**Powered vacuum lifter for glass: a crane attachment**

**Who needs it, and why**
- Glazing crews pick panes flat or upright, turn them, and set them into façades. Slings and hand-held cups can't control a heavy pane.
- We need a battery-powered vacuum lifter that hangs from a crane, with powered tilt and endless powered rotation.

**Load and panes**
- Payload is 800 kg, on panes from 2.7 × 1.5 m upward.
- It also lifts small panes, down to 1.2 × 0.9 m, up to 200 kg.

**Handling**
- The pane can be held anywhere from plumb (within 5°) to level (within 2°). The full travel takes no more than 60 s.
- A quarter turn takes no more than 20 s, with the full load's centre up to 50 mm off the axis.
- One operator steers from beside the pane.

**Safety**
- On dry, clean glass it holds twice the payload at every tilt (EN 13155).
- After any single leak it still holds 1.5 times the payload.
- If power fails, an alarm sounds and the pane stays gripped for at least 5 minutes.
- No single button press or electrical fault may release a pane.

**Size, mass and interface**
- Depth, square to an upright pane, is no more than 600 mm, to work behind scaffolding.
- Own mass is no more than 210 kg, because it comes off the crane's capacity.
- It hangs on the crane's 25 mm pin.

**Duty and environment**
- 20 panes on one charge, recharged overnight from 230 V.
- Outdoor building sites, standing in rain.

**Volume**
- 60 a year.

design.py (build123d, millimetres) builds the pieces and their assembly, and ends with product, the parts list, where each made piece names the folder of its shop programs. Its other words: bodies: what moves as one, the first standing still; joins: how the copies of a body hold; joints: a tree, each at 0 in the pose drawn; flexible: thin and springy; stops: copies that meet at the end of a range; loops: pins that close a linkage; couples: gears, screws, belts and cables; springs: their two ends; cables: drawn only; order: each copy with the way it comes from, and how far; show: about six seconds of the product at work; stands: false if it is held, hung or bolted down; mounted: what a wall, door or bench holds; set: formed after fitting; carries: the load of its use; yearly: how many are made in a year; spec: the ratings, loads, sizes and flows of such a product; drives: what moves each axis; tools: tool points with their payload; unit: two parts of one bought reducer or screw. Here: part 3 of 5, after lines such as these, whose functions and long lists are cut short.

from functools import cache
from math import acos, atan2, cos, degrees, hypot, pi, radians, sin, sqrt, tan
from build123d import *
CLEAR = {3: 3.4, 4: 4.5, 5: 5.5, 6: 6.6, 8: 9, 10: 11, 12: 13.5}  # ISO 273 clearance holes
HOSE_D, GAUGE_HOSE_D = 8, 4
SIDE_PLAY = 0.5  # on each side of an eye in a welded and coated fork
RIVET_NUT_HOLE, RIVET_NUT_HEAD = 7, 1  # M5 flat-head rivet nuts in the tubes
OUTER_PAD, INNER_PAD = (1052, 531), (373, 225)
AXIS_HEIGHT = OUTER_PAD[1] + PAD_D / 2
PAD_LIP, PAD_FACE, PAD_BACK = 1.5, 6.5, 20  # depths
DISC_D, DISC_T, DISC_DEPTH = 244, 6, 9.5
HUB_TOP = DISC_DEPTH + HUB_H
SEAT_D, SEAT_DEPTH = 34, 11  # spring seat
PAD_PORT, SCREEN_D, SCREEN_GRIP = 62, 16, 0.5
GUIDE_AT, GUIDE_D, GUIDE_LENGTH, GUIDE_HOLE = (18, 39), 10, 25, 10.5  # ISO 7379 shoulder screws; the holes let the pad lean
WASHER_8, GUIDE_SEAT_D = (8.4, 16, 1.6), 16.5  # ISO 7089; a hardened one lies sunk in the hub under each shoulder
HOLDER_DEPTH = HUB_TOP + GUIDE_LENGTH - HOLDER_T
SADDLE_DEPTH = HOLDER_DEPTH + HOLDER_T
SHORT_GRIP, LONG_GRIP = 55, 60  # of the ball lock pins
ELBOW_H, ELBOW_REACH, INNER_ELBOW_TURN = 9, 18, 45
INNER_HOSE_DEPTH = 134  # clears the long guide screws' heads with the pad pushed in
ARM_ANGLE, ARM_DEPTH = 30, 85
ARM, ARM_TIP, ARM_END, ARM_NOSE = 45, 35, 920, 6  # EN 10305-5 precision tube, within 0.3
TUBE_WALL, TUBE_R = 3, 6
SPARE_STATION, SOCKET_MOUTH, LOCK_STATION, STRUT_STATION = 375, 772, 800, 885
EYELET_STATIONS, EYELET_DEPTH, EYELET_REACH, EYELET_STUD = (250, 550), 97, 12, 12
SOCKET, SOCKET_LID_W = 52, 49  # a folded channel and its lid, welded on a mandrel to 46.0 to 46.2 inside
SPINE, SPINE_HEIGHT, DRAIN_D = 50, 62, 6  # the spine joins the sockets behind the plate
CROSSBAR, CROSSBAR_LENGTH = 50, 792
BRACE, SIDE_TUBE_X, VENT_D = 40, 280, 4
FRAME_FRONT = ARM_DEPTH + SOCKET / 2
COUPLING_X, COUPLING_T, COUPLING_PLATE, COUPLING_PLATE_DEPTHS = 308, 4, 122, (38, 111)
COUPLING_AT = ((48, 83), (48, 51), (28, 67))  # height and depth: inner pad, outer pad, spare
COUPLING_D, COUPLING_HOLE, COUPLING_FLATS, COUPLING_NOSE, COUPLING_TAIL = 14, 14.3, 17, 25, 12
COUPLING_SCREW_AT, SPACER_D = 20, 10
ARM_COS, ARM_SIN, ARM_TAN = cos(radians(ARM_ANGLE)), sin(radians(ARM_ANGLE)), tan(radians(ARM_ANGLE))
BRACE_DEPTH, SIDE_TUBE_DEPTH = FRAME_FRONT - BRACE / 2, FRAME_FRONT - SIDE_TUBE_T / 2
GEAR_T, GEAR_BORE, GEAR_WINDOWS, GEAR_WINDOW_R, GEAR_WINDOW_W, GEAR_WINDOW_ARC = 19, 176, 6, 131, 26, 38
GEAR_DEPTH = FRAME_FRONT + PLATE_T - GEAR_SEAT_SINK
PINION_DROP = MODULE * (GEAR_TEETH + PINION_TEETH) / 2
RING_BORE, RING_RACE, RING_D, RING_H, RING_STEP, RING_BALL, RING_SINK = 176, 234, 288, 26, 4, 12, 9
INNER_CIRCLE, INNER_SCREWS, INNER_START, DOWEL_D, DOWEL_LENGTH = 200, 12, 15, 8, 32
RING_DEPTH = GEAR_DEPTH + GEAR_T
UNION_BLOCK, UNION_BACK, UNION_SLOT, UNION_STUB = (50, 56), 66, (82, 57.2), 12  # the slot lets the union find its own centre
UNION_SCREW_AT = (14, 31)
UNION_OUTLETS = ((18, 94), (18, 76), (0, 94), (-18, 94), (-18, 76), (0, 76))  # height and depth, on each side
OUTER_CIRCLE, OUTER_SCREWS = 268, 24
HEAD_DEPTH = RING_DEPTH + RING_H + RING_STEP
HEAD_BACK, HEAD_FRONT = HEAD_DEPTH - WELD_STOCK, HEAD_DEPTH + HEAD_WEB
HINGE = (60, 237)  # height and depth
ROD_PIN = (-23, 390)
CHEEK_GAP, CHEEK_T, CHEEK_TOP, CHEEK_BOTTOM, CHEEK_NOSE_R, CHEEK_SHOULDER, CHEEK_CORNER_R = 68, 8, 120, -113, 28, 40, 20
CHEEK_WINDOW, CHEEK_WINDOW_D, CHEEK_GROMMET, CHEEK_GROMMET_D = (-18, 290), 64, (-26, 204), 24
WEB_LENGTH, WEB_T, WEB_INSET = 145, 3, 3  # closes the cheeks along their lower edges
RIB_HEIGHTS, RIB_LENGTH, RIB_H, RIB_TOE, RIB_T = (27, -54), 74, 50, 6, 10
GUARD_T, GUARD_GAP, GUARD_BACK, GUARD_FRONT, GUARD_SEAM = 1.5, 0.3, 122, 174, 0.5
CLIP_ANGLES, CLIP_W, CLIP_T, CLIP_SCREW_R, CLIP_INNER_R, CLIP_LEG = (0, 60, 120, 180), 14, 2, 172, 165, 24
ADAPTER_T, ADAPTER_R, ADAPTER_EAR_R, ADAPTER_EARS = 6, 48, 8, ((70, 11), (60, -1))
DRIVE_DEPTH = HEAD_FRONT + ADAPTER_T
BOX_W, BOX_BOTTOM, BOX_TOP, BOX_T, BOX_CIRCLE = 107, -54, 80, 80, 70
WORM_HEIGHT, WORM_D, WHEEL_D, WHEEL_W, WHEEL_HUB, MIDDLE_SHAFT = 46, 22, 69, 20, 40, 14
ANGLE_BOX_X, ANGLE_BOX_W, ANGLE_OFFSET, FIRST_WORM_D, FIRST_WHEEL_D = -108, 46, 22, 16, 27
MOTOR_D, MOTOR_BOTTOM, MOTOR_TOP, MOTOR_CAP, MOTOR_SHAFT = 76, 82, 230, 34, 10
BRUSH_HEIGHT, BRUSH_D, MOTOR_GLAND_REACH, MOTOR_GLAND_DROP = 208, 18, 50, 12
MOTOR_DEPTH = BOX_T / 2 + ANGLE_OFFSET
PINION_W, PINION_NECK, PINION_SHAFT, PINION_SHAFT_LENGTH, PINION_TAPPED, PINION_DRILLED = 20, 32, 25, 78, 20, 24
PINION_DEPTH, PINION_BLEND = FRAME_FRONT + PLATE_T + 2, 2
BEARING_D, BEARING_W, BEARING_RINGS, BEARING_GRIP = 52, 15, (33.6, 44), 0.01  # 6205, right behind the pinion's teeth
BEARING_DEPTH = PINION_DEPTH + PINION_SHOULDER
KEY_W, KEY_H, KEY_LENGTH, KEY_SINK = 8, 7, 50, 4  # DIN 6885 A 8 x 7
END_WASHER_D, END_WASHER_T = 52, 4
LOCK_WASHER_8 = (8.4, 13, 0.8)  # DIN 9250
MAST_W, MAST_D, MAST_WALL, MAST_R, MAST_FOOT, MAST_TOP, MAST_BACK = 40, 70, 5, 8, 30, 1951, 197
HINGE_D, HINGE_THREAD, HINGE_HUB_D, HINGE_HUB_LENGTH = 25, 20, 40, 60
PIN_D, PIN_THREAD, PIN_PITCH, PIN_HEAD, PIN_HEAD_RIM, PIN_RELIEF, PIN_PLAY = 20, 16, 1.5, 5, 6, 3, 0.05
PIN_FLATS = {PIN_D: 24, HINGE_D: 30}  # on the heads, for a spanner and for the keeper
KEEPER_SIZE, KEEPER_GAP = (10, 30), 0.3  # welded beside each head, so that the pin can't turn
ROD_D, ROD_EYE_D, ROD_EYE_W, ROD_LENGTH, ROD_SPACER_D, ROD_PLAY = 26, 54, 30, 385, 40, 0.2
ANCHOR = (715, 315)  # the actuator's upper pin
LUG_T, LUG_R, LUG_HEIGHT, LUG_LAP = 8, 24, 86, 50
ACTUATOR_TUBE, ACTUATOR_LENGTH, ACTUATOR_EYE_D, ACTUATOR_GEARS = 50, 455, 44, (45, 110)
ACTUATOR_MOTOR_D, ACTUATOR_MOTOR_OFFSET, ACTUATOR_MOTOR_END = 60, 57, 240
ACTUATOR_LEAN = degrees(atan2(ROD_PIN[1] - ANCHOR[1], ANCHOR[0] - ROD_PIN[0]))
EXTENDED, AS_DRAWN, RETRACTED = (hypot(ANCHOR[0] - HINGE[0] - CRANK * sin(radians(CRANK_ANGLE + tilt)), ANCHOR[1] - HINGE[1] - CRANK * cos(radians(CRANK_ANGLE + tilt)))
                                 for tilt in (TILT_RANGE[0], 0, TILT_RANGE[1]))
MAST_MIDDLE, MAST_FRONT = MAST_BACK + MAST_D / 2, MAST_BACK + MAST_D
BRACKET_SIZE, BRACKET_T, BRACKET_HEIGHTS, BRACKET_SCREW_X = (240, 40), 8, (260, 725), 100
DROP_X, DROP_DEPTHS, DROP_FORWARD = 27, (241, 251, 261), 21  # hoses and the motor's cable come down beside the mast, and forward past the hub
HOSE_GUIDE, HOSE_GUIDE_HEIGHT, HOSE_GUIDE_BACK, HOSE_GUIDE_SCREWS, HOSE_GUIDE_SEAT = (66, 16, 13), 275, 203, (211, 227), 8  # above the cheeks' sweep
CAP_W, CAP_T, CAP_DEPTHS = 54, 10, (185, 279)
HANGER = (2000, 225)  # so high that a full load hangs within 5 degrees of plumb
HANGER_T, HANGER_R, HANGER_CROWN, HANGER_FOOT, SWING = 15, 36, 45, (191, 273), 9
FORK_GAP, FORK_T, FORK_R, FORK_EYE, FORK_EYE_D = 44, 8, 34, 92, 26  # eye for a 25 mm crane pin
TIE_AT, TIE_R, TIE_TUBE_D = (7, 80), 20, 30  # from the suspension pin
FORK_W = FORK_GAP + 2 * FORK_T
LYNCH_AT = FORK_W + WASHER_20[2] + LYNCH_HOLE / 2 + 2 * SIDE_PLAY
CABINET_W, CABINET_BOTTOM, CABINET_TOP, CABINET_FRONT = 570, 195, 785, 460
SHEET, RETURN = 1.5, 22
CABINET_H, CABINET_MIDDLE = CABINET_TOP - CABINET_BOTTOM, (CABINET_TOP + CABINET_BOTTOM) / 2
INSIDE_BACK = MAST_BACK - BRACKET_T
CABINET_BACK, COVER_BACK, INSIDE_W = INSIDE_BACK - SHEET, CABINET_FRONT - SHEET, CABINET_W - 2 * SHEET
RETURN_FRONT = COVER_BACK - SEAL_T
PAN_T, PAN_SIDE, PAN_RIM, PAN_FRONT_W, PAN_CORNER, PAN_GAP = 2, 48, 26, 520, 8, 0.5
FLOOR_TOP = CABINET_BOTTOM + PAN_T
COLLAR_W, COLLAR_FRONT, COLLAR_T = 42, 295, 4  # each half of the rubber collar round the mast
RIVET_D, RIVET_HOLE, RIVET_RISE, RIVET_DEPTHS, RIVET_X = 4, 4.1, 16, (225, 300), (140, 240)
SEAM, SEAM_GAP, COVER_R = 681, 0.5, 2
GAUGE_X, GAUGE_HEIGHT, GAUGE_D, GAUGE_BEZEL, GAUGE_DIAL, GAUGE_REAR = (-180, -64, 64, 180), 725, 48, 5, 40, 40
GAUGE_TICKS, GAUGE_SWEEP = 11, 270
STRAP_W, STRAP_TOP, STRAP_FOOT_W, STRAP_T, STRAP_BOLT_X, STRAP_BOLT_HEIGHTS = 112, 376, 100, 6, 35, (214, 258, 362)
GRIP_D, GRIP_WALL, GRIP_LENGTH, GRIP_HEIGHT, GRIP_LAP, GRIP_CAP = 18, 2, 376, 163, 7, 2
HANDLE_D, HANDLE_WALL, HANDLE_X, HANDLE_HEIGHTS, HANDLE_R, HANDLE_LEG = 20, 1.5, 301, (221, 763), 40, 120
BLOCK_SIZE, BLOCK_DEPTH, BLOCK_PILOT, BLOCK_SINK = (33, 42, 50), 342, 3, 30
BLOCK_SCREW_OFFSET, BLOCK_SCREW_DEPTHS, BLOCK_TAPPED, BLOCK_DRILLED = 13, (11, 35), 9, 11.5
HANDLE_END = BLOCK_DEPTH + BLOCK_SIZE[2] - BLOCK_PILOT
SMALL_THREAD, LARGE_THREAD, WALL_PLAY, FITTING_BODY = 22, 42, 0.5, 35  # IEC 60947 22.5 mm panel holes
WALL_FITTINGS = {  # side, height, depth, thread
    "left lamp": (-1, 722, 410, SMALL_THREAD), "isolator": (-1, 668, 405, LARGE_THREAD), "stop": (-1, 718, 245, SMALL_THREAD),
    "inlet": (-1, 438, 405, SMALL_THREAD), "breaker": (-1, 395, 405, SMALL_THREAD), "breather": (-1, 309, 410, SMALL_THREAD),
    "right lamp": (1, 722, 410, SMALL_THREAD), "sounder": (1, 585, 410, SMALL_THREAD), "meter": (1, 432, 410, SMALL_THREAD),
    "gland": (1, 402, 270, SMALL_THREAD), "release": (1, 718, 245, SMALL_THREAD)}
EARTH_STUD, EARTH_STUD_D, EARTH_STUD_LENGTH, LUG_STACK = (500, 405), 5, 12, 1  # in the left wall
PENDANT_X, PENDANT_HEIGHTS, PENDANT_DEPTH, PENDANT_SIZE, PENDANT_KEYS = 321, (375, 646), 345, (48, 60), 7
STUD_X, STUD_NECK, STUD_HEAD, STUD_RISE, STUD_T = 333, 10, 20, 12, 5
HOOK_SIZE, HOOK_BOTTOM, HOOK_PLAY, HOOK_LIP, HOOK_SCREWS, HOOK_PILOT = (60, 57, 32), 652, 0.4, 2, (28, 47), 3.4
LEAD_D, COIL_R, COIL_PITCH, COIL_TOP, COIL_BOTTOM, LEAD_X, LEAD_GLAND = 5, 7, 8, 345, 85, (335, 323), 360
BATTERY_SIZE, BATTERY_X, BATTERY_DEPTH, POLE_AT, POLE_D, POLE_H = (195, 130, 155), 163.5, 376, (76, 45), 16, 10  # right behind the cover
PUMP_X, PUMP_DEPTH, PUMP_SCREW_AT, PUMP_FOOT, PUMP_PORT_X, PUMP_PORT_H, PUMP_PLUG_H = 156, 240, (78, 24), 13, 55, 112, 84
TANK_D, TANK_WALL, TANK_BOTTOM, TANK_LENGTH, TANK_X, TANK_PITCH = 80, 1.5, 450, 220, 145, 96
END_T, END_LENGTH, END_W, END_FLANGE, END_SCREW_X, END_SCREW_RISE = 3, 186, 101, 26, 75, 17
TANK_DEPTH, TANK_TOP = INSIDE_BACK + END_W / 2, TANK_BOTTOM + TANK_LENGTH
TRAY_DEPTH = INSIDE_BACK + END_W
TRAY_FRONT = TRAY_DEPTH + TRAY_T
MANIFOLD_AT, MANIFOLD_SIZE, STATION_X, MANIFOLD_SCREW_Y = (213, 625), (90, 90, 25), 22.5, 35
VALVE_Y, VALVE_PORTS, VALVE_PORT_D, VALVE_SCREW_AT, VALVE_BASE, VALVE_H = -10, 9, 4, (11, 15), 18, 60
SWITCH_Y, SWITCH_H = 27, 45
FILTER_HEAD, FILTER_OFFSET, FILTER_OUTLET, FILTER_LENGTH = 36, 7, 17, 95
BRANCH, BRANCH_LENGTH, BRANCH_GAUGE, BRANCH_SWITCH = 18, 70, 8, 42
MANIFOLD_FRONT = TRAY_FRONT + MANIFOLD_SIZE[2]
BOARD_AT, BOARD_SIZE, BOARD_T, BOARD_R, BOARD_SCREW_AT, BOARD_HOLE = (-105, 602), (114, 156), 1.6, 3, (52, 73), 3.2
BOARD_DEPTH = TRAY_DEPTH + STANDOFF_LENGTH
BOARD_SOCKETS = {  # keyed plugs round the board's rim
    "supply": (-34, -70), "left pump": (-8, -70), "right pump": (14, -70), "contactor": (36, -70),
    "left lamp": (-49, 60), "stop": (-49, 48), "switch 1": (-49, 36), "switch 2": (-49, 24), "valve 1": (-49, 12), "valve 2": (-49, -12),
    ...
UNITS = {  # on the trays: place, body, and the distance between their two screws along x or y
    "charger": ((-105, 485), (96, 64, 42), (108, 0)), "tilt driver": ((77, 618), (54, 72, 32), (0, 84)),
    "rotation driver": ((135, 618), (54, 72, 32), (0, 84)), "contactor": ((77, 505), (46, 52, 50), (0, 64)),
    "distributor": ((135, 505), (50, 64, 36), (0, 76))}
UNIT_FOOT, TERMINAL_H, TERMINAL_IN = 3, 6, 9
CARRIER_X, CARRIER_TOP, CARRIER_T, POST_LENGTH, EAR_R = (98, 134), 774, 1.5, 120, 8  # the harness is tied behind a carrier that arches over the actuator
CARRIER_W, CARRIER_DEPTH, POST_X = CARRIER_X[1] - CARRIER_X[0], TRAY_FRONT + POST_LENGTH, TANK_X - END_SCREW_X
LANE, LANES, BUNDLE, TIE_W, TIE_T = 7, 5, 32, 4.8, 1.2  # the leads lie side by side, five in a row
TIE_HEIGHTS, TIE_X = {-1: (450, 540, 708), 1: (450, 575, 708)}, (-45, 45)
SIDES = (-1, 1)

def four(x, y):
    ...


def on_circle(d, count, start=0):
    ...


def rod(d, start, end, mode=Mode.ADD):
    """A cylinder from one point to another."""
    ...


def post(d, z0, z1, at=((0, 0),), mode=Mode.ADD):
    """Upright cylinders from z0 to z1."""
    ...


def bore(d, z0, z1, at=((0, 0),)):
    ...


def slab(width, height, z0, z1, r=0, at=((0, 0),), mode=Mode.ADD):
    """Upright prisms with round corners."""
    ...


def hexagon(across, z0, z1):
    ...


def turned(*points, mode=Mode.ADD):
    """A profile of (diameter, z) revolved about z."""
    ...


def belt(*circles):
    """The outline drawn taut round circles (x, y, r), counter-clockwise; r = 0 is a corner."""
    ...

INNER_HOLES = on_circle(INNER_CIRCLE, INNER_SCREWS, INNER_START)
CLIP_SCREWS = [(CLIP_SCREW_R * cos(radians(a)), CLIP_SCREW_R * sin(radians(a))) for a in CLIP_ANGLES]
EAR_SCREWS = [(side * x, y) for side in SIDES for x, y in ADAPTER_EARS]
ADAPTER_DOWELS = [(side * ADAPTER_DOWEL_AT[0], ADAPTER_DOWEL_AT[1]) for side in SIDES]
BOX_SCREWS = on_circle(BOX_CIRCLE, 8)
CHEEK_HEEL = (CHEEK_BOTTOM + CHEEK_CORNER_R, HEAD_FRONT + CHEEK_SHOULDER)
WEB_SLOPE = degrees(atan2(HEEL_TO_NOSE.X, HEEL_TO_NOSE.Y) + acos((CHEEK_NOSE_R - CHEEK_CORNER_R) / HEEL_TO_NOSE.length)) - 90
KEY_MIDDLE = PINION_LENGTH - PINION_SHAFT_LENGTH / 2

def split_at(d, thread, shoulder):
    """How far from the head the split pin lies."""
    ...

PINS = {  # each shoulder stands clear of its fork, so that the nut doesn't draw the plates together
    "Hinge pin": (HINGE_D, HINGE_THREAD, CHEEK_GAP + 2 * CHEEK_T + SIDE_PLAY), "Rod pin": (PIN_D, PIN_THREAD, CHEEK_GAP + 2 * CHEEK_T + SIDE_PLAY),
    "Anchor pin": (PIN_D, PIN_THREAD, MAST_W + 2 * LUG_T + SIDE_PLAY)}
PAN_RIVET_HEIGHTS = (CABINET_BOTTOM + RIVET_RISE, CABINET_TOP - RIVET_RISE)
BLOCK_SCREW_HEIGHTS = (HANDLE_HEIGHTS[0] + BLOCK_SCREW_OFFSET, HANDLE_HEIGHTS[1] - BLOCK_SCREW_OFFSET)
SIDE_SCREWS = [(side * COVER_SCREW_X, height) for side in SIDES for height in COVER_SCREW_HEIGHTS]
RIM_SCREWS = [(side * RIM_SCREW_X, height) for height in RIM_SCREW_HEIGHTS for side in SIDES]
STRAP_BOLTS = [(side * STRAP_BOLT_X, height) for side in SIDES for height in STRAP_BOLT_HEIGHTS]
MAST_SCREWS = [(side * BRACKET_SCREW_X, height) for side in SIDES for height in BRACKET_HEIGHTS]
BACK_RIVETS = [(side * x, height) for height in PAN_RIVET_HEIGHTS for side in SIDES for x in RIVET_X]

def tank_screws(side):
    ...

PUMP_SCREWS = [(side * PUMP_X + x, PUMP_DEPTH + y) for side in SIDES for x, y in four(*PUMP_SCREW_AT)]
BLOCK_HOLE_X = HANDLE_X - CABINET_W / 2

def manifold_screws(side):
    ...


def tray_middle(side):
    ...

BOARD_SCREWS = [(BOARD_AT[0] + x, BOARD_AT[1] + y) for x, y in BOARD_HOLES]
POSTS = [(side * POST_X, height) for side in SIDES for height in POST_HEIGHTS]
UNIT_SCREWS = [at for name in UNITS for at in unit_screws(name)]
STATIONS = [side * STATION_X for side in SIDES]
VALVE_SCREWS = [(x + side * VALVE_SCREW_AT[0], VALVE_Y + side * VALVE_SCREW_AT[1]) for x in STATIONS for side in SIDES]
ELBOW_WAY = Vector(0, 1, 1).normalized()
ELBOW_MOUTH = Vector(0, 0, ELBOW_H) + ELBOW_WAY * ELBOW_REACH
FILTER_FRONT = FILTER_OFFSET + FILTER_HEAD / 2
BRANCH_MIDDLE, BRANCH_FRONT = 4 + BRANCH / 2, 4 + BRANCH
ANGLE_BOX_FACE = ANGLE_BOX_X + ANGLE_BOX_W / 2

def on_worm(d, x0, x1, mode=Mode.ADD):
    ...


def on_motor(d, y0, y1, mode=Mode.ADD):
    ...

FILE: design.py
@cache
def make_angle_box():
    back, front, h = BOX_T / 2 - 26, MOTOR_DEPTH + 20, 58
    with BuildPart() as box:
        slab(ANGLE_BOX_W - 12, h - 8, back + 4, front - 5, 3, [(ANGLE_BOX_X, WORM_HEIGHT)])
        slab(8, h, back, front, 2, [(ANGLE_BOX_X + side * (ANGLE_BOX_W / 2 - 6), WORM_HEIGHT) for side in SIDES])
        slab(3, h - 4, back + 2, front - 1, at=[(ANGLE_BOX_X + side * 5, WORM_HEIGHT) for side in SIDES])
        slab(ANGLE_BOX_W - 12, 3, back + 2, front - 2, at=[(ANGLE_BOX_X, WORM_HEIGHT + side * 14) for side in SIDES])
        post(7, front - 6, front + 1, [(ANGLE_BOX_X + x, WORM_HEIGHT + y) for x, y in four(6, 22) + [(-7, 0), (7, 0)]])  # bosses on the ribs
        for y, z in on_circle(38, 4, 45):  # screws of the end cover
            rod(6, (ANGLE_BOX_X - ANGLE_BOX_W / 2 - 2, WORM_HEIGHT + y, BOX_T / 2 + z), (ANGLE_BOX_X - ANGLE_BOX_W / 2 + 1, WORM_HEIGHT + y, BOX_T / 2 + z))
        on_worm(48, ANGLE_BOX_X - ANGLE_BOX_W / 2, ANGLE_BOX_FACE)
        on_motor(32, WORM_HEIGHT - h / 2, MOTOR_BOTTOM)
        on_motor(52, MOTOR_BOTTOM - 5, MOTOR_BOTTOM)
        on_worm(MIDDLE_SHAFT + 0.1, ANGLE_BOX_X - 19, ANGLE_BOX_FACE, Mode.SUBTRACT)
        on_worm(FIRST_WHEEL_D + 5, ANGLE_BOX_X - 8, ANGLE_BOX_X + 8, Mode.SUBTRACT)
        on_motor(MOTOR_SHAFT + 0.1, WORM_HEIGHT - 25, MOTOR_BOTTOM, Mode.SUBTRACT)
        on_motor(FIRST_WORM_D + 4, WORM_HEIGHT - 14.1, WORM_HEIGHT + 14.1, Mode.SUBTRACT)
    return box.part


@cache
def make_motor_case():
    """About the motor's own axis, z = 0 on its flange; the gland at -x points to +y."""
    length, brush, r = MOTOR_TOP - MOTOR_BOTTOM, BRUSH_HEIGHT - MOTOR_BOTTOM, MOTOR_D / 2
    seam = length - MOTOR_CAP
    with BuildPart() as case:
        turned((MOTOR_SHAFT + 0.1, 0), (MOTOR_D - 14, 0), (MOTOR_D, 6), (MOTOR_D, seam - 0.5), (MOTOR_D - 1, seam), (MOTOR_D, seam + 0.5), (MOTOR_D, length - 2),
               (MOTOR_D - 4, length), (0, length), (0, length - 4), (MOTOR_SHAFT + 0.1, length - 4), (MOTOR_SHAFT + 0.1, length - 12), (54, length - 12), (54, 12),
               (MOTOR_SHAFT + 0.1, 12))
        for x, y in on_circle(2, 4, 45):  # brush caps
            rod(BRUSH_D, (x * (r - 6), y * (r - 6), brush), (x * (r + 4), y * (r + 4), brush))
        slab(2, 8, seam + 2, length - 6, at=[(-18, 2 - r)], mode=Mode.SUBTRACT)  # slit in the end cap
        rod(16, (2 - r, 0, brush), (-r - 3, 0, brush))
        rod(13, (2 - r, 0, brush), (-MOTOR_GLAND_REACH - 6.5, 0, brush))
        rod(12, (-MOTOR_GLAND_REACH, 0, brush), (-MOTOR_GLAND_REACH, MOTOR_GLAND_DROP, brush))
    return case.part


@cache
def make_motor_rotor():
    """Armature and commutator, with the first worm on their shaft."""
    length, worm = MOTOR_TOP - MOTOR_BOTTOM, WORM_HEIGHT - MOTOR_BOTTOM
    with BuildPart() as rotor:
        post(MOTOR_SHAFT, worm - 24, length - 5)
        post(FIRST_WORM_D, worm - 14, worm + 14)
        post(52, 20, length - MOTOR_CAP - 6)
        post(26, length - MOTOR_CAP, length - 14)
    return rotor.part


ACTUATOR_GLAND = (42, ACTUATOR_MOTOR_OFFSET, 56)  # at the top of the gear case, where it swings least


@cache
def make_actuator_case():
    """z runs from its upper eye along the rod, y toward the operator."""
    top, bottom = ACTUATOR_GEARS
    with BuildPart() as case:
        rod(ACTUATOR_EYE_D, (SIDE_PLAY - MAST_W / 2, 0, 0), (MAST_W / 2 - SIDE_PLAY, 0, 0))
        slab(MAST_W - 4, 32, 0, top, 4)
        extrude(Plane.XY.offset(top) * belt((0, 0, 30), (0, ACTUATOR_MOTOR_OFFSET, 32)), bottom - top)
        post(ACTUATOR_TUBE, bottom, ACTUATOR_LENGTH - 14)
        post(ACTUATOR_TUBE + 4, ACTUATOR_LENGTH - 14, ACTUATOR_LENGTH)
        post(ACTUATOR_MOTOR_D, bottom, ACTUATOR_MOTOR_END, [(0, ACTUATOR_MOTOR_OFFSET)])
        rod(14, (0, ACTUATOR_GLAND[1], ACTUATOR_GLAND[2]), ACTUATOR_GLAND)
        bore(ROD_D + 0.1, RETRACTED - ROD_LENGTH - 2, ACTUATOR_LENGTH)
        rod(PIN_D, (-MAST_W, 0, 0), (MAST_W, 0, 0), Mode.SUBTRACT)
    return case.part


@cache
def make_actuator_rod():
    with BuildPart() as piston:
        rod(ROD_EYE_D, (-ROD_EYE_W / 2, 0, 0), (ROD_EYE_W / 2, 0, 0))
        fillet(piston.edges().filter_by(GeomType.CIRCLE), 7)
        post(ROD_D, -ROD_LENGTH, 0)
        rod(PIN_D, (-ROD_EYE_W, 0, 0), (ROD_EYE_W, 0, 0), Mode.SUBTRACT)
    return piston.part


# ---------------------------------------------------------------- Bought electrics


@cache
def make_battery():
    w, d, h = BATTERY_SIZE
    with BuildPart() as battery:
        slab(w - 2, d - 2, 0, h - 20, 5)
        slab(w, d, h - 20, h, 6)
        fillet(battery.edges().group_by(Axis.Z)[-1], 4)
        post(POLE_D, h, h + POLE_H, [(side * POLE_AT[0], POLE_AT[1]) for side in SIDES])
    return battery.part


def terminals(name):
    """Six terminals in two rows on a tray unit's face, about its middle."""
    w, h, _ = UNITS[name][1]
    return [(k * (w / 2 - TERMINAL_IN), row * (h / 2 - TERMINAL_IN)) for row in (1, -1) for k in (-1, 0, 1)]


@cache
def make_tray_unit(name, fins=0):
    _, (w, h, t), (dx, dy) = UNITS[name]
    with BuildPart() as unit:
        slab(max(w, dx + 10), max(h, dy + 10), 0, UNIT_FOOT, 3)
        slab(w, h, UNIT_FOOT, t, 3)
        if fins:
            slab(3, h - 4 * TERMINAL_IN, t - 10, t, at=[((k - (fins - 1) / 2) * 7, 0) for k in range(fins)], mode=Mode.SUBTRACT)
        post(10, t, t + TERMINAL_H, terminals(name))
        bore(CLEAR[4], 0, UNIT_FOOT, [(side * dx / 2, side * dy / 2) for side in SIDES])
    return unit.part


def wall_body(thread=SMALL_THREAD, length=FITTING_BODY):
    """The threaded neck and the body of a panel fitting; z = 0 is the outside of the wall."""
    post(thread, -12, 0)
    post(thread - 2, -length, -12)


@cache
def make_lamp():
    with BuildPart() as lamp:
        wall_body()
        turned((0, 0), (30, 0), (30, 5), (27, 5), (27, 14), (21, 19), (0, 20))
    return lamp.part


@cache
def make_stop_button():
    with BuildPart() as button:
        wall_body()
        turned((0, 0), (30, 0), (30, 10), (20, 10), (20, 18), (38, 18), (38, 25), (28, 30), (0, 31))
    return button.part


@cache
def make_isolator():
    with BuildPart() as isolator:
        wall_body(LARGE_THREAD)
        turned((0, 0), (48, 0), (48, 4), (34, 8), (34, 12), (0, 12))
        slab(34, 9, 12, 24, 3)
    return isolator.part


@cache
def make_mains_inlet():
    with BuildPart() as inlet:
        wall_body()
        slab(54, 44, 0, 14, 5)
        post(38, 14, 19)
    return inlet.part


@cache
def make_round_fitting(d, h):
    """Breaker, sounder, battery meter or release button."""
    with BuildPart() as fitting:
        wall_body()
        turned((0, 0), (d, 0), (d, h - 2), (d - 4, h), (d - 10, h), (d - 10, h - 1), (0, h - 1))
    return fitting.part


@cache
def make_breather():
    with BuildPart() as breather:
        post(SMALL_THREAD, -12, 0)
        hexagon(25, 0, 7)
        turned((0, 7), (21, 7), (17, 16), (0, 16))
        bore(14, -12, 12)
    return breather.part


GLAND_OUT = LEAD_X[1] - CABINET_W / 2
GLAND_DROP = WALL_FITTINGS["gland"][1] - LEAD_GLAND


@cache
def make_wall_gland():
    """An elbow gland; x is up."""
    with BuildPart() as gland:
        post(SMALL_THREAD, -12, 0)
        hexagon(26, 0, 5)
        post(18, 5, GLAND_OUT + 9)
        rod(16, (0, 0, GLAND_OUT), (-GLAND_DROP, 0, GLAND_OUT))
        bore(12, -12, GLAND_OUT + 4)
        rod(LEAD_D, (0, 0, GLAND_OUT), (-GLAND_DROP, 0, GLAND_OUT), Mode.SUBTRACT)
    return gland.part


PENDANT_LENGTH, PENDANT_THREAD = PENDANT_HEIGHTS[1] - PENDANT_HEIGHTS[0], 12
KEY_HEIGHTS = [(k + 1) * PENDANT_LENGTH / (PENDANT_KEYS + 1) for k in range(PENDANT_KEYS)]


@cache
def make_pendant():
    """z is up from its lower end, x out from the wall; its keys lie sunk in the outer face."""
    (w, d), top = PENDANT_SIZE, PENDANT_LENGTH
    with BuildPart() as pendant:
        slab(w, d, 0, top)
        fillet(pendant.edges(), 5)
        slab(STUD_NECK, STUD_NECK, top, top + STUD_RISE, at=[(STUD_X - PENDANT_X, 0)])
        slab(STUD_NECK, STUD_HEAD, top + STUD_RISE, top + STUD_RISE + STUD_T, at=[(STUD_X - PENDANT_X, 0)])
        bore(PENDANT_THREAD, 0, 9, [(LEAD_X[0] - PENDANT_X, 0)])
        for z in KEY_HEIGHTS:
            rod(27, (w / 2 - 6, 0, z), (w / 2, 0, z), Mode.SUBTRACT)
    return pendant.part


@cache
def make_pendant_key():
    with BuildPart() as key:
        turned((0, 0), (22, 0), (22, 5), (19, 6.5), (0, 6.5))
    return key.part


@cache
def make_pendant_gland():
    with BuildPart() as gland:
        post(PENDANT_THREAD, -8, 0)
        hexagon(18, 0, 6)
        turned((0, 6), (17, 6), (12, PENDANT_HEIGHTS[0] - LEAD_GLAND), (0, PENDANT_HEIGHTS[0] - LEAD_GLAND))
        Hole(LEAD_D / 2)
    return gland.part


@cache
def make_coiled_lead():
    """Hangs in a loop from the pendant's gland, at the origin, to the wall's; y is up."""
    far = Vector(LEAD_X[1] - LEAD_X[0], 0, WALL_FITTINGS["gland"][2] - PENDANT_DEPTH)
    across, r, up = far.normalized(), far.length / 2, Vector(0, 1, 0)
    top, low = COIL_TOP - LEAD_GLAND, COIL_BOTTOM + COIL_R + LEAD_D / 2 + r - LEAD_GLAND
    with BuildLine() as middle:
        Line(up * top, up * low)
        ThreePointArc(up * low, across * r + up * (low - r), far + up * low)
        Line(far + up * low, far + up * top)
    hang, side, steps = middle.wire(), across.cross(up), 8
    count = steps * round(hang.length / COIL_PITCH)
    coil = [hang.position_at(k / count) + (side * cos(turn) + hang.tangent_at(k / count).cross(side) * sin(turn)) * COIL_R
            for k in range(count + 1) for turn in [2 * pi * k / steps]]
    with BuildPart() as lead:
        with BuildLine() as path:
            Spline(coil)
        with BuildSketch(Plane(coil[0], z_dir=path.edge() % 0)):
            Circle(LEAD_D / 2)
        sweep(path=path.edge(), is_frenet=True)
        for end in (Vector(), far):  # moulded boots with straight tails
            rod(2 * COIL_R + LEAD_D + 2, end + up * (top - 3), end + up * (top + 8))
            rod(LEAD_D, end + up * (top + 8), end + up * 10)
    return lead.part


# ---------------------------------------------------------------- Places, link by link

GLASS = Pos(0, 0, AXIS_HEIGHT) * Rot(90, 0, 0)  # from (x, height, depth) to the room
RIGHT, LEFT, UP, DOWN, OUT, IN = (Vector(v) for v in ((1, 0, 0), (-1, 0, 0), (0, 1, 0), (0, -1, 0), (0, 0, 1), (0, 0, -1)))
CORNERS = four(1, 1)


def place(x, height, depth, z=OUT, along=None):
    """A piece's origin, with the ways that its z and x point."""
    return Plane((x, height, depth), x_dir=along or (OUT if abs(z.X) > 0.9 else RIGHT), z_dir=z).location


def on_face(spots, depth, z=OUT):
    return [place(x, height, depth, z) for x, height in spots]


def arm_place(sx, sy):
    """At an outer pad, on the glass; x runs inward along the arm."""
    return place(sx * OUTER_PAD[0], sy * OUTER_PAD[1], 0, along=Vector(-sx * ARM_COS, -sy * ARM_SIN, 0))


def station(sx, sy, s):
    """On an arm; y points to the side of the lock pins' knobs."""
    return arm_place(sx, sy) * Pos(s, 0, 0) * Rot(0, 0, 0 if sx * sy > 0 else 180)


OUTER_PADS = [station(sx, sy, 0) for sx, sy in CORNERS]
INNER_PADS = [place(sx * INNER_PAD[0], sy * INNER_PAD[1], 0, along=RIGHT * sy) for sx, sy in CORNERS]
PADS = OUTER_PADS + INNER_PADS
SPARES = [station(sx, sy, SPARE_STATION) for sx, sy in CORNERS]
SHORT_LOCKS = [at * Pos(0, SHORT_GRIP / 2, ARM_DEPTH) * Rot(-90, 0, 0) for at in OUTER_PADS + SPARES]
SHORT_LOCKS += [station(*c, LOCK_STATION) * Pos(0, SHORT_GRIP - SOCKET / 2, ARM_DEPTH) * Rot(-90, 0, 0) for c in CORNERS]
LONG_LOCKS = [at * Pos(0, LONG_GRIP / 2, ARM_DEPTH) * Rot(-90, 0, 0) for at in INNER_PADS]
ELBOWS = [at * Pos(0, PAD_PORT, HUB_TOP) * Rot(0, 0, turn) for at, turn in zip(PADS, [0] * 4 + [-sx * sy * INNER_ELBOW_TURN for sx, sy in CORNERS])]
SOCKETS = [arm_place(sx, sy) * Pos(SOCKET_MOUTH, 0, ARM_DEPTH) * Rot(180 if sx * sy > 0 else 0, 0, 0) for sx, sy in CORNERS]
COUPLINGS = [(side, way * height, depth) for side in SIDES for way in (1, -1) for height, depth in COUPLING_AT]
GUIDES = [at * Pos(x, y, HUB_TOP) for at in PADS for x, y in four(*GUIDE_AT)]
OUTER_GUIDES, INNER_GUIDES = GUIDES[:len(GUIDES) // 2], GUIDES[len(GUIDES) // 2:]
COUPLING_SCREWS = [(side, way * COUPLING_SCREW_AT) for side in SIDES for way in SIDES]
EYELETS = [arm_place(*c) * place(s, -ARM / 2, EYELET_DEPTH, DOWN) for c in CORNERS for s in EYELET_STATIONS]
DRIVE = place(0, -PINION_DROP, DRIVE_DEPTH)
MOTOR = DRIVE * place(ANGLE_BOX_X, MOTOR_BOTTOM, MOTOR_DEPTH, UP)
ACTUATOR_WAY = Vector(0, -cos(radians(ACTUATOR_LEAN)), sin(radians(ACTUATOR_LEAN)))
CHEEK_OUT = CHEEK_GAP / 2 + CHEEK_T
GAUGES = on_face([(x, GAUGE_HEIGHT) for x in GAUGE_X], CABINET_FRONT)
MANIFOLDS = on_face([(side * MANIFOLD_AT[0], MANIFOLD_AT[1]) for side in SIDES], TRAY_FRONT)
CIRCUITS = [side * MANIFOLD_AT[0] + x for side in SIDES for x in STATIONS]  # x of each circuit's station, from the left
TANKS = [side * TANK_X + way * TANK_PITCH / 2 for side in SIDES for way in SIDES]
FILTERS = [place(x, MANIFOLD_AT[1] - MANIFOLD_SIZE[1] / 2, TRAY_FRONT + MANIFOLD_SIZE[2] / 2, DOWN, OUT) for x in CIRCUITS]
BRANCHES = [place(*(at * Pos(FILTER_FRONT, 0, FILTER_OUTLET)).position) for at in FILTERS]
BATTERIES = [place(side * BATTERY_X, FLOOR_TOP, BATTERY_DEPTH, UP, LEFT) for side in SIDES]
TANK_ENDS = [place(side * TANK_X, height, TANK_DEPTH, z) for side in SIDES for height, z in ((TANK_BOTTOM, DOWN), (TANK_TOP, UP))]
BLOCKS = [place(side * CABINET_W / 2, height, BLOCK_DEPTH, along=RIGHT * side) for side in SIDES for height in HANDLE_HEIGHTS]
PENDANT = place(PENDANT_X, PENDANT_HEIGHTS[0], PENDANT_DEPTH, UP)


def in_wall(name, inside=False):
    side, height, depth, _ = WALL_FITTINGS[name]
    return place(side * (INSIDE_W if inside else CABINET_W) / 2, height, depth, RIGHT * (-side if inside else side), UP)


def pin_set(kind, x, at):
    """A pin with its head at x, and all that locks it."""
    (d, _, shoulder), pin = PINS[f"{kind} pin"], place(x, *at, RIGHT)
    return {f"{kind} pin": [pin], f"{kind} washer": [pin * Pos(0, 0, shoulder)], f"{kind} nut": [pin * Pos(0, 0, shoulder + PIN_RELIEF)],
            f"{kind} split pin": [pin * place(0, 0, split_at(*PINS[f"{kind} pin"]), DOWN)],
            f"{kind} keeper": [pin * Pos(-(PIN_FLATS[d] + KEEPER_SIZE[0]) / 2 - KEEPER_GAP, 0, -PIN_HEAD)]}


FORK = {
    "Fork plate": [place(x, *HANGER, LEFT) for x in (-FORK_GAP / 2, FORK_W / 2)],
    "Tie tube": [place(FORK_GAP / 2, HANGER[0] + TIE_AT[0], HANGER[1] + TIE_AT[1], LEFT)],
    "Tie bolt": [place(-FORK_W / 2, HANGER[0] + TIE_AT[0], HANGER[1] + TIE_AT[1], LEFT)],
    "Tie nut": [place(FORK_W / 2, HANGER[0] + TIE_AT[0], HANGER[1] + TIE_AT[1], RIGHT)],
    "Hanger pin": [place(FORK_W / 2, *HANGER, LEFT, UP)],
    "Hanger spacer": [place(side * (HANGER_T + SIDE_PLAY) / 2, *HANGER, RIGHT * side) for side in SIDES],
    "Hanger washer": [place(-FORK_W / 2 - SIDE_PLAY, *HANGER, LEFT)],
    "Lynch pin": [place(FORK_W / 2 - LYNCH_AT, *HANGER, UP, LEFT)],
}
MAST = {
    "Mast": [place(0, HINGE[0], MAST_MIDDLE, RIGHT, UP)],
    "Hinge hub": [place(-HINGE_HUB_LENGTH / 2, *HINGE, RIGHT)],
    "Hinge bush": [place(side * HINGE_HUB_LENGTH / 2, *HINGE, LEFT * side) for side in SIDES],
    "Grease nipple": [place(0, HINGE[0] - HINGE_HUB_D / 2, HINGE[1], DOWN)],
    "Anchor lug": [place(x, *ANCHOR, LEFT) for x in (-MAST_W / 2, MAST_W / 2 + LUG_T)],
    **pin_set("Anchor", -MAST_W / 2 - LUG_T, ANCHOR),
    "Mast bracket": on_face([(0, height) for height in BRACKET_HEIGHTS], INSIDE_BACK),
    "Mast cap": [place(0, MAST_TOP, sum(CAP_DEPTHS) / 2, UP)],
    "Hanger lug": [place(HANGER_T / 2, *HANGER, LEFT)],
    "Hose guide": [place(side * MAST_W / 2, HOSE_GUIDE_HEIGHT, HOSE_GUIDE_BACK, RIGHT * side) for side in SIDES],
    "Hose guide screw": [place(side * (MAST_W / 2 + HOSE_GUIDE_SEAT), HOSE_GUIDE_HEIGHT, depth, RIGHT * side) for side in SIDES for depth in HOSE_GUIDE_SCREWS],
    "Earth stud": [place(-CABINET_W / 2, *EARTH_STUD, RIGHT)],
    "Earth lug": [place(-INSIDE_W / 2, *EARTH_STUD, RIGHT, DOWN)],
    "Earth nut": [place(LUG_STACK - INSIDE_W / 2, *EARTH_STUD, RIGHT)],
    "Cabinet shell": [place(0, CABINET_MIDDLE, CABINET_BACK)],
    "Cabinet screw": on_face(MAST_SCREWS, CABINET_BACK, IN),
    "Cabinet floor": [place(0, CABINET_BOTTOM, INSIDE_BACK, UP, LEFT)],
    "Cabinet roof": [place(0, CABINET_TOP, INSIDE_BACK, DOWN)],
    "Mast collar": [place(0, CABINET_TOP + COLLAR_T, MAST_MIDDLE, DOWN), place(0, CABINET_TOP, MAST_MIDDLE, UP, LEFT)],
    "Rivet": on_face(BACK_RIVETS, CABINET_BACK, IN) + [
        place(side * CABINET_W / 2, height, depth, RIGHT * side) for height in PAN_RIVET_HEIGHTS for side in SIDES for depth in RIVET_DEPTHS],
    "Cover nut": on_face(SIDE_SCREWS, RETURN_FRONT - SHEET, IN) + on_face(RIM_SCREWS, RETURN_FRONT - PAN_T, IN),
    "Cover seal": [place(0, 0, RETURN_FRONT)],
    "Cover screw": on_face(SIDE_SCREWS + RIM_SCREWS, CABINET_FRONT),
    "Front cover": [place(0, CABINET_BOTTOM + SHEET, COVER_BACK)],
    "Gauge panel": [place(0, SEAM, COVER_BACK)],
    "Gauge": GAUGES,
    "Gauge dial": GAUGES,
    "Gauge needle": [at * Rot(0, 0, 90 - GAUGE_SWEEP / 2 - 15) for at in GAUGES],
    "Gauge lens": GAUGES,
    "Large ring nut": [at * Pos(0, 0, -SHEET) * Rot(180, 0, 0) for at in GAUGES] + [in_wall("isolator", True)],
    "Strap plate": [place(0, CABINET_BOTTOM, CABINET_FRONT)],
    "Grip bar": [place(0, GRIP_HEIGHT, CABINET_FRONT + STRAP_T + GRIP_D / 2, RIGHT)],
    "Grip plug": [place(side * GRIP_LENGTH / 2, GRIP_HEIGHT, CABINET_FRONT + STRAP_T + GRIP_D / 2, RIGHT * side) for side in SIDES],
    "Strap nut": on_face(STRAP_BOLTS, RETURN_FRONT - PAN_T, IN),
    "Strap washer": on_face(STRAP_BOLTS, CABINET_FRONT + STRAP_T),
    "Strap bolt": on_face(STRAP_BOLTS, CABINET_FRONT + STRAP_T + WASHER_8[2]),
    "Handle": on_face([(side * HANDLE_X, HANDLE_HEIGHTS[0]) for side in SIDES], HANDLE_END),
    "Handle block": BLOCKS,
    "Handle insert": [at * Pos(BLOCK_HOLE_X, 0, HANDLE_END - BLOCK_DEPTH) for at in BLOCKS],
    "Handle screw": [at * Pos(BLOCK_HOLE_X, 0, BLOCK_SINK) * Rot(180, 0, 0) for at in BLOCKS],
    "Block screw": [place(side * (INSIDE_W / 2 - PAN_T), height, BLOCK_DEPTH + depth, LEFT * side)
                    for side in SIDES for height in BLOCK_SCREW_HEIGHTS for depth in BLOCK_SCREW_DEPTHS],
    "Ready lamp": [in_wall("left lamp"), in_wall("right lamp")],
    "Isolator": [in_wall("isolator")],
    "Stop button": [in_wall("stop")],
    "Release button": [in_wall("release")],
    "Mains inlet": [in_wall("inlet")],
    "Main breaker": [in_wall("breaker")],
    "Breather": [in_wall("breather")],
    "Alarm sounder": [in_wall("sounder")],
    "Battery meter": [in_wall("meter")],
    "Wall gland": [in_wall("gland")],
    "Small ring nut": [in_wall(name, True) for name, fitting in WALL_FITTINGS.items() if fitting[3] == SMALL_THREAD],
    "Pendant holder": [place(CABINET_W / 2, HOOK_BOTTOM, PENDANT_DEPTH)],
    "Holder screw": [place(INSIDE_W / 2, HOOK_BOTTOM + rise, PENDANT_DEPTH, LEFT) for rise in HOOK_SCREWS],
    "Pendant": [PENDANT],
    "Pendant key": [PENDANT * place(PENDANT_SIZE[0] / 2 - 6, 0, z, RIGHT) for z in KEY_HEIGHTS[:-1]],
    "Pendant stop": [PENDANT * place(PENDANT_SIZE[0] / 2 - 6, 0, KEY_HEIGHTS[-1], RIGHT)],
    "Pendant gland": [place(LEAD_X[0], PENDANT_HEIGHTS[0], PENDANT_DEPTH, DOWN, OUT)],
    "Coiled lead": [place(LEAD_X[0], LEAD_GLAND, PENDANT_DEPTH)],
    "Battery": BATTERIES,
    "Battery strap": BATTERIES,
    "Pole boot": [at * Pos(side * POLE_AT[0], POLE_AT[1], BATTERY_SIZE[2]) for at in BATTERIES for side in SIDES],
    "Vacuum pump": [place(side * PUMP_X, FLOOR_TOP, PUMP_DEPTH, UP) for side in SIDES],
    "Pump stud": [place(x, CABINET_BOTTOM, depth, UP) for x, depth in PUMP_SCREWS],
    "Pump nut": [place(x, FLOOR_TOP + PUMP_FOOT, depth, UP) for x, depth in PUMP_SCREWS],
    "Tank tube": [place(x, TANK_BOTTOM, TANK_DEPTH, UP) for x in TANKS],
    "Tank end": TANK_ENDS,
    "Tank boss": [at * Pos(side * TANK_PITCH / 2, 0, 0) for at in TANK_ENDS for side in SIDES],
    "Tank nut": [at * place(x, y, END_SCREW_RISE, DOWN if y > 0 else UP) for at in TANK_ENDS for x, y in four(END_SCREW_X, END_W / 2 - END_T)],
    "Tank screw": on_face(tank_screws(-1) + tank_screws(1), CABINET_BACK, IN),
    "Check valve": [place(x, TANK_BOTTOM - END_T, TANK_DEPTH, DOWN, OUT) for x in TANKS],
    "Hose fitting": [place(x, TANK_TOP + END_T, TANK_DEPTH, UP) for x in TANKS] + [
        place(x, MANIFOLD_AT[1] + MANIFOLD_SIZE[1] / 2, TRAY_FRONT + MANIFOLD_SIZE[2] / 2, UP) for x in CIRCUITS] + [
        at * place(0, -BRANCH_LENGTH, BRANCH_MIDDLE, DOWN) for at in BRANCHES],
    "Logic tray": [place(*tray_middle(-1), TRAY_DEPTH)],
    "Power tray": [place(*tray_middle(1), TRAY_DEPTH)],
    "Tray screw": on_face([at for at in tank_screws(-1) + tank_screws(1) if at not in POSTS], TRAY_FRONT),
    "Carrier post": on_face(POSTS, TRAY_FRONT),
    "Harness carrier": [place(0, 0, CARRIER_DEPTH)],
    "Carrier screw": on_face(POSTS, CARRIER_DEPTH + CARRIER_T),
    "Cable tie": [place(side * sum(CARRIER_X) / 2, height, CARRIER_DEPTH + CARRIER_T, DOWN) for side in SIDES for height in TIE_HEIGHTS[side]] + [
        place(x, CARRIER_TOP - CARRIER_W / 2, CARRIER_DEPTH + CARRIER_T, RIGHT, UP) for x in TIE_X],
    "Manifold nut": on_face(manifold_screws(-1) + manifold_screws(1), TRAY_DEPTH, IN),
    "Manifold": MANIFOLDS,
    "Manifold screw": on_face(manifold_screws(-1) + manifold_screws(1), MANIFOLD_FRONT),
    "Release valve": on_face([(x, MANIFOLD_AT[1] + VALVE_Y) for x in CIRCUITS], MANIFOLD_FRONT),
    "Valve screw": [at * Pos(x, y, MANIFOLD_SIZE[2] + VALVE_BASE) for at in MANIFOLDS for x, y in VALVE_SCREWS],
    "Tank switch": on_face([(x, MANIFOLD_AT[1] + SWITCH_Y) for x in CIRCUITS], MANIFOLD_FRONT),
    "Vacuum filter": FILTERS,
    "Branch block": BRANCHES,
    "Gauge fitting": [at * Pos(0, -BRANCH_GAUGE, BRANCH_FRONT) for at in BRANCHES],
    "Vacuum switch": [at * Pos(0, -BRANCH_SWITCH, BRANCH_FRONT) for at in BRANCHES],
    "Logic board": [place(*BOARD_AT, BOARD_DEPTH)],

    "Board standoff": on_face(BOARD_SCREWS, TRAY_DEPTH),
    "Board screw": on_face(BOARD_SCREWS, BOARD_DEPTH + BOARD_T),
    "Charger": on_face([UNITS["charger"][0]], TRAY_FRONT),
    "Motor driver": on_face([UNITS["tilt driver"][0], UNITS["rotation driver"][0]], TRAY_FRONT),
    "Contactor": on_face([UNITS["contactor"][0]], TRAY_FRONT),
    "Distributor": on_face([UNITS["distributor"][0]], TRAY_FRONT),
    "Unit nut": on_face(UNIT_SCREWS, TRAY_DEPTH, IN),
    "Unit screw": on_face(UNIT_SCREWS, TRAY_FRONT + UNIT_FOOT),
}
HEAD = {
    "Head plate": [place(0, 0, HEAD_BACK)],
    "Bearing housing": [place(0, -PINION_DROP, BEARING_DEPTH)],
    "Bearing outer ring": [place(0, -PINION_DROP, BEARING_DEPTH)],
    "Cheek": [place(x, *HINGE, LEFT) for x in (-CHEEK_GAP / 2, CHEEK_OUT)],
    "Rib": [place(side * CHEEK_OUT, height + side * RIB_T / 2, HEAD_FRONT, DOWN * side, RIGHT * side) for side in SIDES for height in RIB_HEIGHTS],
    "Cheek web": [Pos(0, *CHEEK_HEEL) * Rot(90 - WEB_SLOPE, 0, 0) * Pos(0, 0, CHEEK_CORNER_R - WEB_INSET - WEB_T)],
    "Cheek grommet": [place(-CHEEK_GAP / 2, *CHEEK_GROMMET, LEFT)],
    "Outer race": [place(0, 0, RING_DEPTH)],
    "Outer race screw": on_face(on_circle(OUTER_CIRCLE, OUTER_SCREWS), HEAD_FRONT),
    "Union housing": [place(0, 0, HEAD_DEPTH)],
    "Union screw": on_face(four(*UNION_SCREW_AT), HEAD_FRONT),
    "Guard": [place(0, 0, GUARD_BACK)],
    "Guard clip": [place(x, y, HEAD_FRONT + CLIP_T, IN, Vector(x, y, 0)) for x, y in CLIP_SCREWS],
    "Guard screw": on_face(CLIP_SCREWS, HEAD_FRONT + CLIP_T),
    "Drive adapter": [DRIVE * Pos(0, 0, -ADAPTER_T)],
    "Adapter dowel": [DRIVE * at for at in on_face(ADAPTER_DOWELS, 0, IN)],
    "Adapter screw": [DRIVE * at for at in on_face(EAR_SCREWS, 0)],
    "Worm box screw": [DRIVE * at for at in on_face(BOX_SCREWS, -ADAPTER_T, IN)],
    "Worm box": [DRIVE],
    "Angle box": [DRIVE],
    "Motor case": [MOTOR],
    **pin_set("Hinge", -CHEEK_OUT, HINGE),
    **pin_set("Rod", -CHEEK_OUT, ROD_PIN),
    "Rod spacer": [place(side * (ROD_EYE_W + SIDE_PLAY) / 2, *ROD_PIN, RIGHT * side) for side in SIDES],
}
PINION = {
    "Pinion shaft": [place(0, -PINION_DROP, PINION_DEPTH, along=UP)],
    "Bearing inner ring": [place(0, -PINION_DROP, BEARING_DEPTH)],
    "Pinion spacer": [place(0, -PINION_DROP, BEARING_DEPTH + BEARING_W)],
    "Pinion key": [place(0, PINION_SHAFT / 2 - KEY_SINK - PINION_DROP, PINION_DEPTH + KEY_MIDDLE, UP, OUT)],
    "Worm wheel": [DRIVE],
    "End washer": [DRIVE * Pos(0, 0, BOX_T)],
    "End lock washer": [DRIVE * Pos(0, 0, BOX_T + END_WASHER_T)],
    "End screw": [DRIVE * Pos(0, 0, BOX_T + END_WASHER_T + LOCK_WASHER_8[2])],
}
FRAME = {
    "Centre plate": [place(0, 0, FRAME_FRONT)],
    "Spine": [place(0, side * SPINE_HEIGHT, FRAME_FRONT - SPINE / 2, along=RIGHT * side) for side in (1, -1)],
    "Socket": [at * place(0, SOCKET / 2, 0, DOWN) for at in SOCKETS],
    "Socket lid": [at * place(0, TUBE_WALL - SOCKET / 2, 0, DOWN) for at in SOCKETS],
    "Side tube": [place(side * SIDE_TUBE_X, 0, SIDE_TUBE_DEPTH, along=DOWN * side) for side in SIDES],
    "Strut": [at * place(STRUT_STATION - SOCKET_MOUTH, SOCKET / 2, sx * sy * (ARM_DEPTH - BRACE_DEPTH), IN, UP) for at, (sx, sy) in zip(SOCKETS, CORNERS)],
    "Crossbar": on_face([(0, side * INNER_PAD[1]) for side in (1, -1)], FRAME_FRONT - CROSSBAR / 2),
    "Ring gear": [place(0, 0, GEAR_DEPTH, along=UP)],
    "Gear dowel": on_face(on_circle(INNER_CIRCLE, 2), GEAR_DEPTH + (GEAR_T - DOWEL_LENGTH) / 2),
    "Inner race": [place(0, 0, RING_DEPTH)],
    "Inner race screw": on_face(INNER_HOLES, RING_DEPTH + RING_H - RING_SINK),
    "Union shaft": [place(0, 0, HEAD_DEPTH)],
    "Coupling plate": [place(side * COUPLING_X, 0, SIDE_TUBE_DEPTH, RIGHT * side, UP * side) for side in SIDES],
    "Coupling spacer": [place(side * COUPLING_X, height, SIDE_TUBE_DEPTH, LEFT * side) for side, height in COUPLING_SCREWS],
    "Coupling screw": [place(side * (COUPLING_X + COUPLING_T), height, SIDE_TUBE_DEPTH, RIGHT * side) for side, height in COUPLING_SCREWS],
    "Quick coupling": [place(side * (COUPLING_X + COUPLING_T), height, depth, RIGHT * side, UP) for side, height, depth in COUPLINGS],
    "Coupling nut": [place(side * COUPLING_X, height, depth, LEFT * side, UP) for side, height, depth in COUPLINGS],
    "Arm": [arm_place(*c) * Pos(0, 0, ARM_DEPTH) for c in CORNERS],
    "Arm plug": [arm_place(*c) * place(ARM_END, 0, ARM_DEPTH, RIGHT) for c in CORNERS],
    "Rivet nut": EYELETS + [place(side * (SIDE_TUBE_X + BRACE / 2), height, SIDE_TUBE_DEPTH, RIGHT * side) for side, height in COUPLING_SCREWS],
    "Hose eyelet": [at * Pos(0, 0, RIVET_NUT_HEAD) for at in EYELETS],
    "Arm saddle": [at * Pos(0, 0, SADDLE_DEPTH) for at in OUTER_PADS + SPARES],
    "Crossbar saddle": [at * Pos(0, 0, SADDLE_DEPTH) for at in INNER_PADS],
    "Short lock pin": SHORT_LOCKS,
    "Long lock pin": LONG_LOCKS,
    "Lock knob": SHORT_LOCKS + LONG_LOCKS,
    "Lock button": SHORT_LOCKS + LONG_LOCKS,
    "Holder plate": [at * Pos(0, 0, HOLDER_DEPTH) for at in PADS],
    "Pad buffer": [at * place(0, 0, HOLDER_DEPTH, IN) for at in PADS],
    "Pad spring": [at * Pos(0, 0, HUB_TOP - SEAT_DEPTH) for at in PADS],
}
PAD = {
    "Pad rubber": PADS,
    "Pad disc": [at * Pos(0, 0, DISC_DEPTH) for at in PADS],
    "Pad screen": [at * Pos(0, PAD_PORT, PAD_FACE) for at in PADS],
    "Pad elbow": ELBOWS,
    "Guide washer": [at * Pos(0, 0, -WASHER_8[2]) for at in GUIDES],
    "Guide screw": OUTER_GUIDES,
    "Long guide screw": INNER_GUIDES,
    "Load spring": [at * Pos(0, 0, GUIDE_LENGTH) for at in INNER_GUIDES],
}
OTHERS = {
    "Worm shaft": [DRIVE],
    "Motor rotor": [MOTOR],
    "Actuator case": [place(0, *ANCHOR, ACTUATOR_WAY)],
    "Actuator rod": [place(0, *ROD_PIN, ACTUATOR_WAY)],
}
PLACES = FORK | MAST | HEAD | PINION | FRAME | PAD | OTHERS


def places(name):
    return [GLASS * at for at in PLACES[name]]


# ---------------------------------------------------------------- Hoses and cables

BEND, FLEXING_BEND = 4.2, 4.5  # cables and hoses are laid with bends of this many diameters, where there is room


def point(at):
    return [round(v, 2) for v in (GLASS * Pos(*at)).position]


def way(v):
    return [round(c, 4) + 0.0 for c in (v.X, -v.Z, v.Y)]


def laid(body, corners, radius):
    """Points and directions along a run of straight legs with rounded corners."""
    corners = [Vector(c) for c in corners]
    legs = [b - a for a, b in zip(corners, corners[1:])]
    turns = [0, *[tan(radians(a.get_angle(b)) / 2) for a, b in zip(legs, legs[1:])], 0]
    through = [(corners[0], legs[0])]
    for k in range(1, len(legs)):
        r = min(radius, *(legs[i].length / (turns[i] + turns[i + 1]) for i in (k - 1, k)))
        before, after = legs[k - 1].normalized(), legs[k].normalized()
        through.append((corners[k] - before * r * turns[k], before))
        if turns[k] > 0.3:
            through.append((corners[k] + (after - before).normalized() * r * (sqrt(1 + turns[k] ** 2) - 1), before + after))
        through.append((corners[k] + after * r * turns[k], after))
    through.append((corners[-1], legs[-1]))
    kept = through[:1] + [b for a, b in zip(through, through[1:]) if (b[0] - a[0]).length > 1]
    return [[body, point(at), way(heading.normalized())] for at, heading in kept[:-1] + through[-1:]]


def cable(d, finish, *stretches, radius=None):
    """Stretches (body, corners); between two of them the cable hangs free."""
    return {"d": d, "finish": finish, "through": [p for body, corners in stretches for p in laid(body, corners, radius or BEND * d)]}


def spot(at, x, y, z):
    return (at * Pos(x, y, z)).position


PAD_BODIES = [f"pad {k + 1}" for k in range(len(PADS))]
HOSE, POLISHED_WIRE, NOSE_X = "#303030 rubber", "stainless steel", COUPLING_X + COUPLING_T + COUPLING_NOSE


def into_pad(k):
    return PAD_BODIES[k], [spot(ELBOWS[k], *(ELBOW_MOUTH + ELBOW_WAY * 2)), spot(ELBOWS[k], *(ELBOW_MOUTH - ELBOW_WAY * 4))]


def outer_hose(k):
    """Through both eyelets; on two arms these lie opposite the pad's elbow, and the hose crosses the arm twice."""
    (sx, sy), (height, depth) = CORNERS[k], COUPLING_AT[1]
    mirror_ = lambda x, y, z: (sx * x, sy * y, z)
    along = lambda s, side, z: spot(arm_place(sx, sy), s, side * sx * sy, z)
    eye, start = -sx * sy * (ARM / 2 + EYELET_REACH), mirror_(NOSE_X - 4, height, depth)
    if eye > 0:
        corners = [mirror_(425, height, depth), along(625, eye, EYELET_DEPTH), along(195, eye, EYELET_DEPTH), along(15, 125, 98), along(3, 100, 78)]
    else:
        corners = [mirror_(425, height, depth), mirror_(505, 125, 124), mirror_(466, 236, 122), along(610, eye, EYELET_DEPTH), along(205, eye, EYELET_DEPTH),
                   along(140, -38, 122), along(40, 75, 126), along(4, 122, 112), along(1, 104, 80)]
    return cable(HOSE_D, HOSE, ("frame", [start, *corners]), into_pad(k), radius=120)


def inner_hose(k):
    (sx, sy), (height, depth) = CORNERS[k], COUPLING_AT[0]
    corners = [(NOSE_X - 4, height, depth), (368, height, depth), *[(x, y, INNER_HOSE_DEPTH) for x, y in ((364, 58), (350, 122), (380, 250), (412, 322))], (411, 321, 93)]
    return cable(HOSE_D, HOSE, ("frame", [(sx * x, sy * y, z) for x, y, z in corners]), into_pad(k + len(OUTER_PADS)), radius=120)


def frame_hose(k):
    """From the rotary union, behind the frame, to a coupling."""
    (side, height, depth), (y, z) = COUPLINGS[k], UNION_OUTLETS[k % len(UNION_OUTLETS)]
    corners = [(UNION_BLOCK[0] / 2 + UNION_STUB - 4, y, z), (100, y, z), (244, height / 2, depth), (290, height, depth), (COUPLING_X, height, depth)]
    return cable(HOSE_D, HOSE, ("frame", [(side * x, y, z) for x, y, z in corners]), radius=80)


# Inside the cabinet. A terminal is a place and the way that its lead leaves.


def terminal(at, x, y, z, leaves=(0, 0, 1)):
    return spot(at, x, y, z), spot(at, *leaves) - at.position


def on_top(name, k, z):
    return terminal(PLACES[name][k], 0, 0, z)


def socket(name):
    return terminal(PLACES["Logic board"][0], *BOARD_SOCKETS[name], BOARD_T)


def unit(name, k):
    (x, y), (_, _, t), _ = UNITS[name]
    return terminal(place(x, y, TRAY_FRONT), *terminals(name)[k], t + TERMINAL_H)


def wall(name, k=0):
    return terminal(in_wall(name), 0, 5 * k, -FITTING_BODY, IN)


def pole(k, side):
    return terminal(PLACES["Battery"][k], -side * POLE_AT[0], POLE_AT[1], BATTERY_SIZE[2] + POLE_H)


def pump_port(k):
    return terminal(PLACES["Vacuum pump"][k // 2], SIDES[k % 2] * PUMP_PORT_X, 0, PUMP_PORT_H - 4)


def gauge(k):
    return terminal(GAUGES[k], 0, 0, 4 - GAUGE_REAR, IN)


def guide(side, k):
    return Vector(side * DROP_X, HOSE_GUIDE_HEIGHT - HOSE_GUIDE[1], DROP_DEPTHS[k]), UP


def switch(name, k):
    return on_top(name, k, SWITCH_H)


def lane(k, side, height):
    """The k-th place in the bundle behind the carrier's left or right leg."""
    return side * (sum(CARRIER_X) / 2 + LANE * (k % LANES - LANES // 2)), height, CARRIER_DEPTH - 5 - LANE * (k // LANES)


def over(k, left, right):
    """Up the carrier's left leg from one height, over the actuator, and down its right leg to another."""
    top = CARRIER_TOP - CARRIER_W / 2 + LANE * (k % LANES - LANES // 2)
    return lane(k, -1, left), lane(k, -1, top), lane(k, 1, top), lane(k, 1, right)


def corners_of(start, end, lead, tail, *between):
    """From one terminal straight out by lead, round the corners between, and straight in by tail."""
    corners = [start[0], start[0] + start[1] * lead, *map(Vector, between), end[0] + end[1] * tail, end[0]]
    return corners[:1] + [b for a, b in zip(corners, corners[1:]) if (b - a).length > 1]


PLUS, MINUS, SIGNAL, MAINS, EARTH, POWER = "red rubber", "black rubber", "grey rubber", "white rubber", "#78a828 rubber", "black rubber"
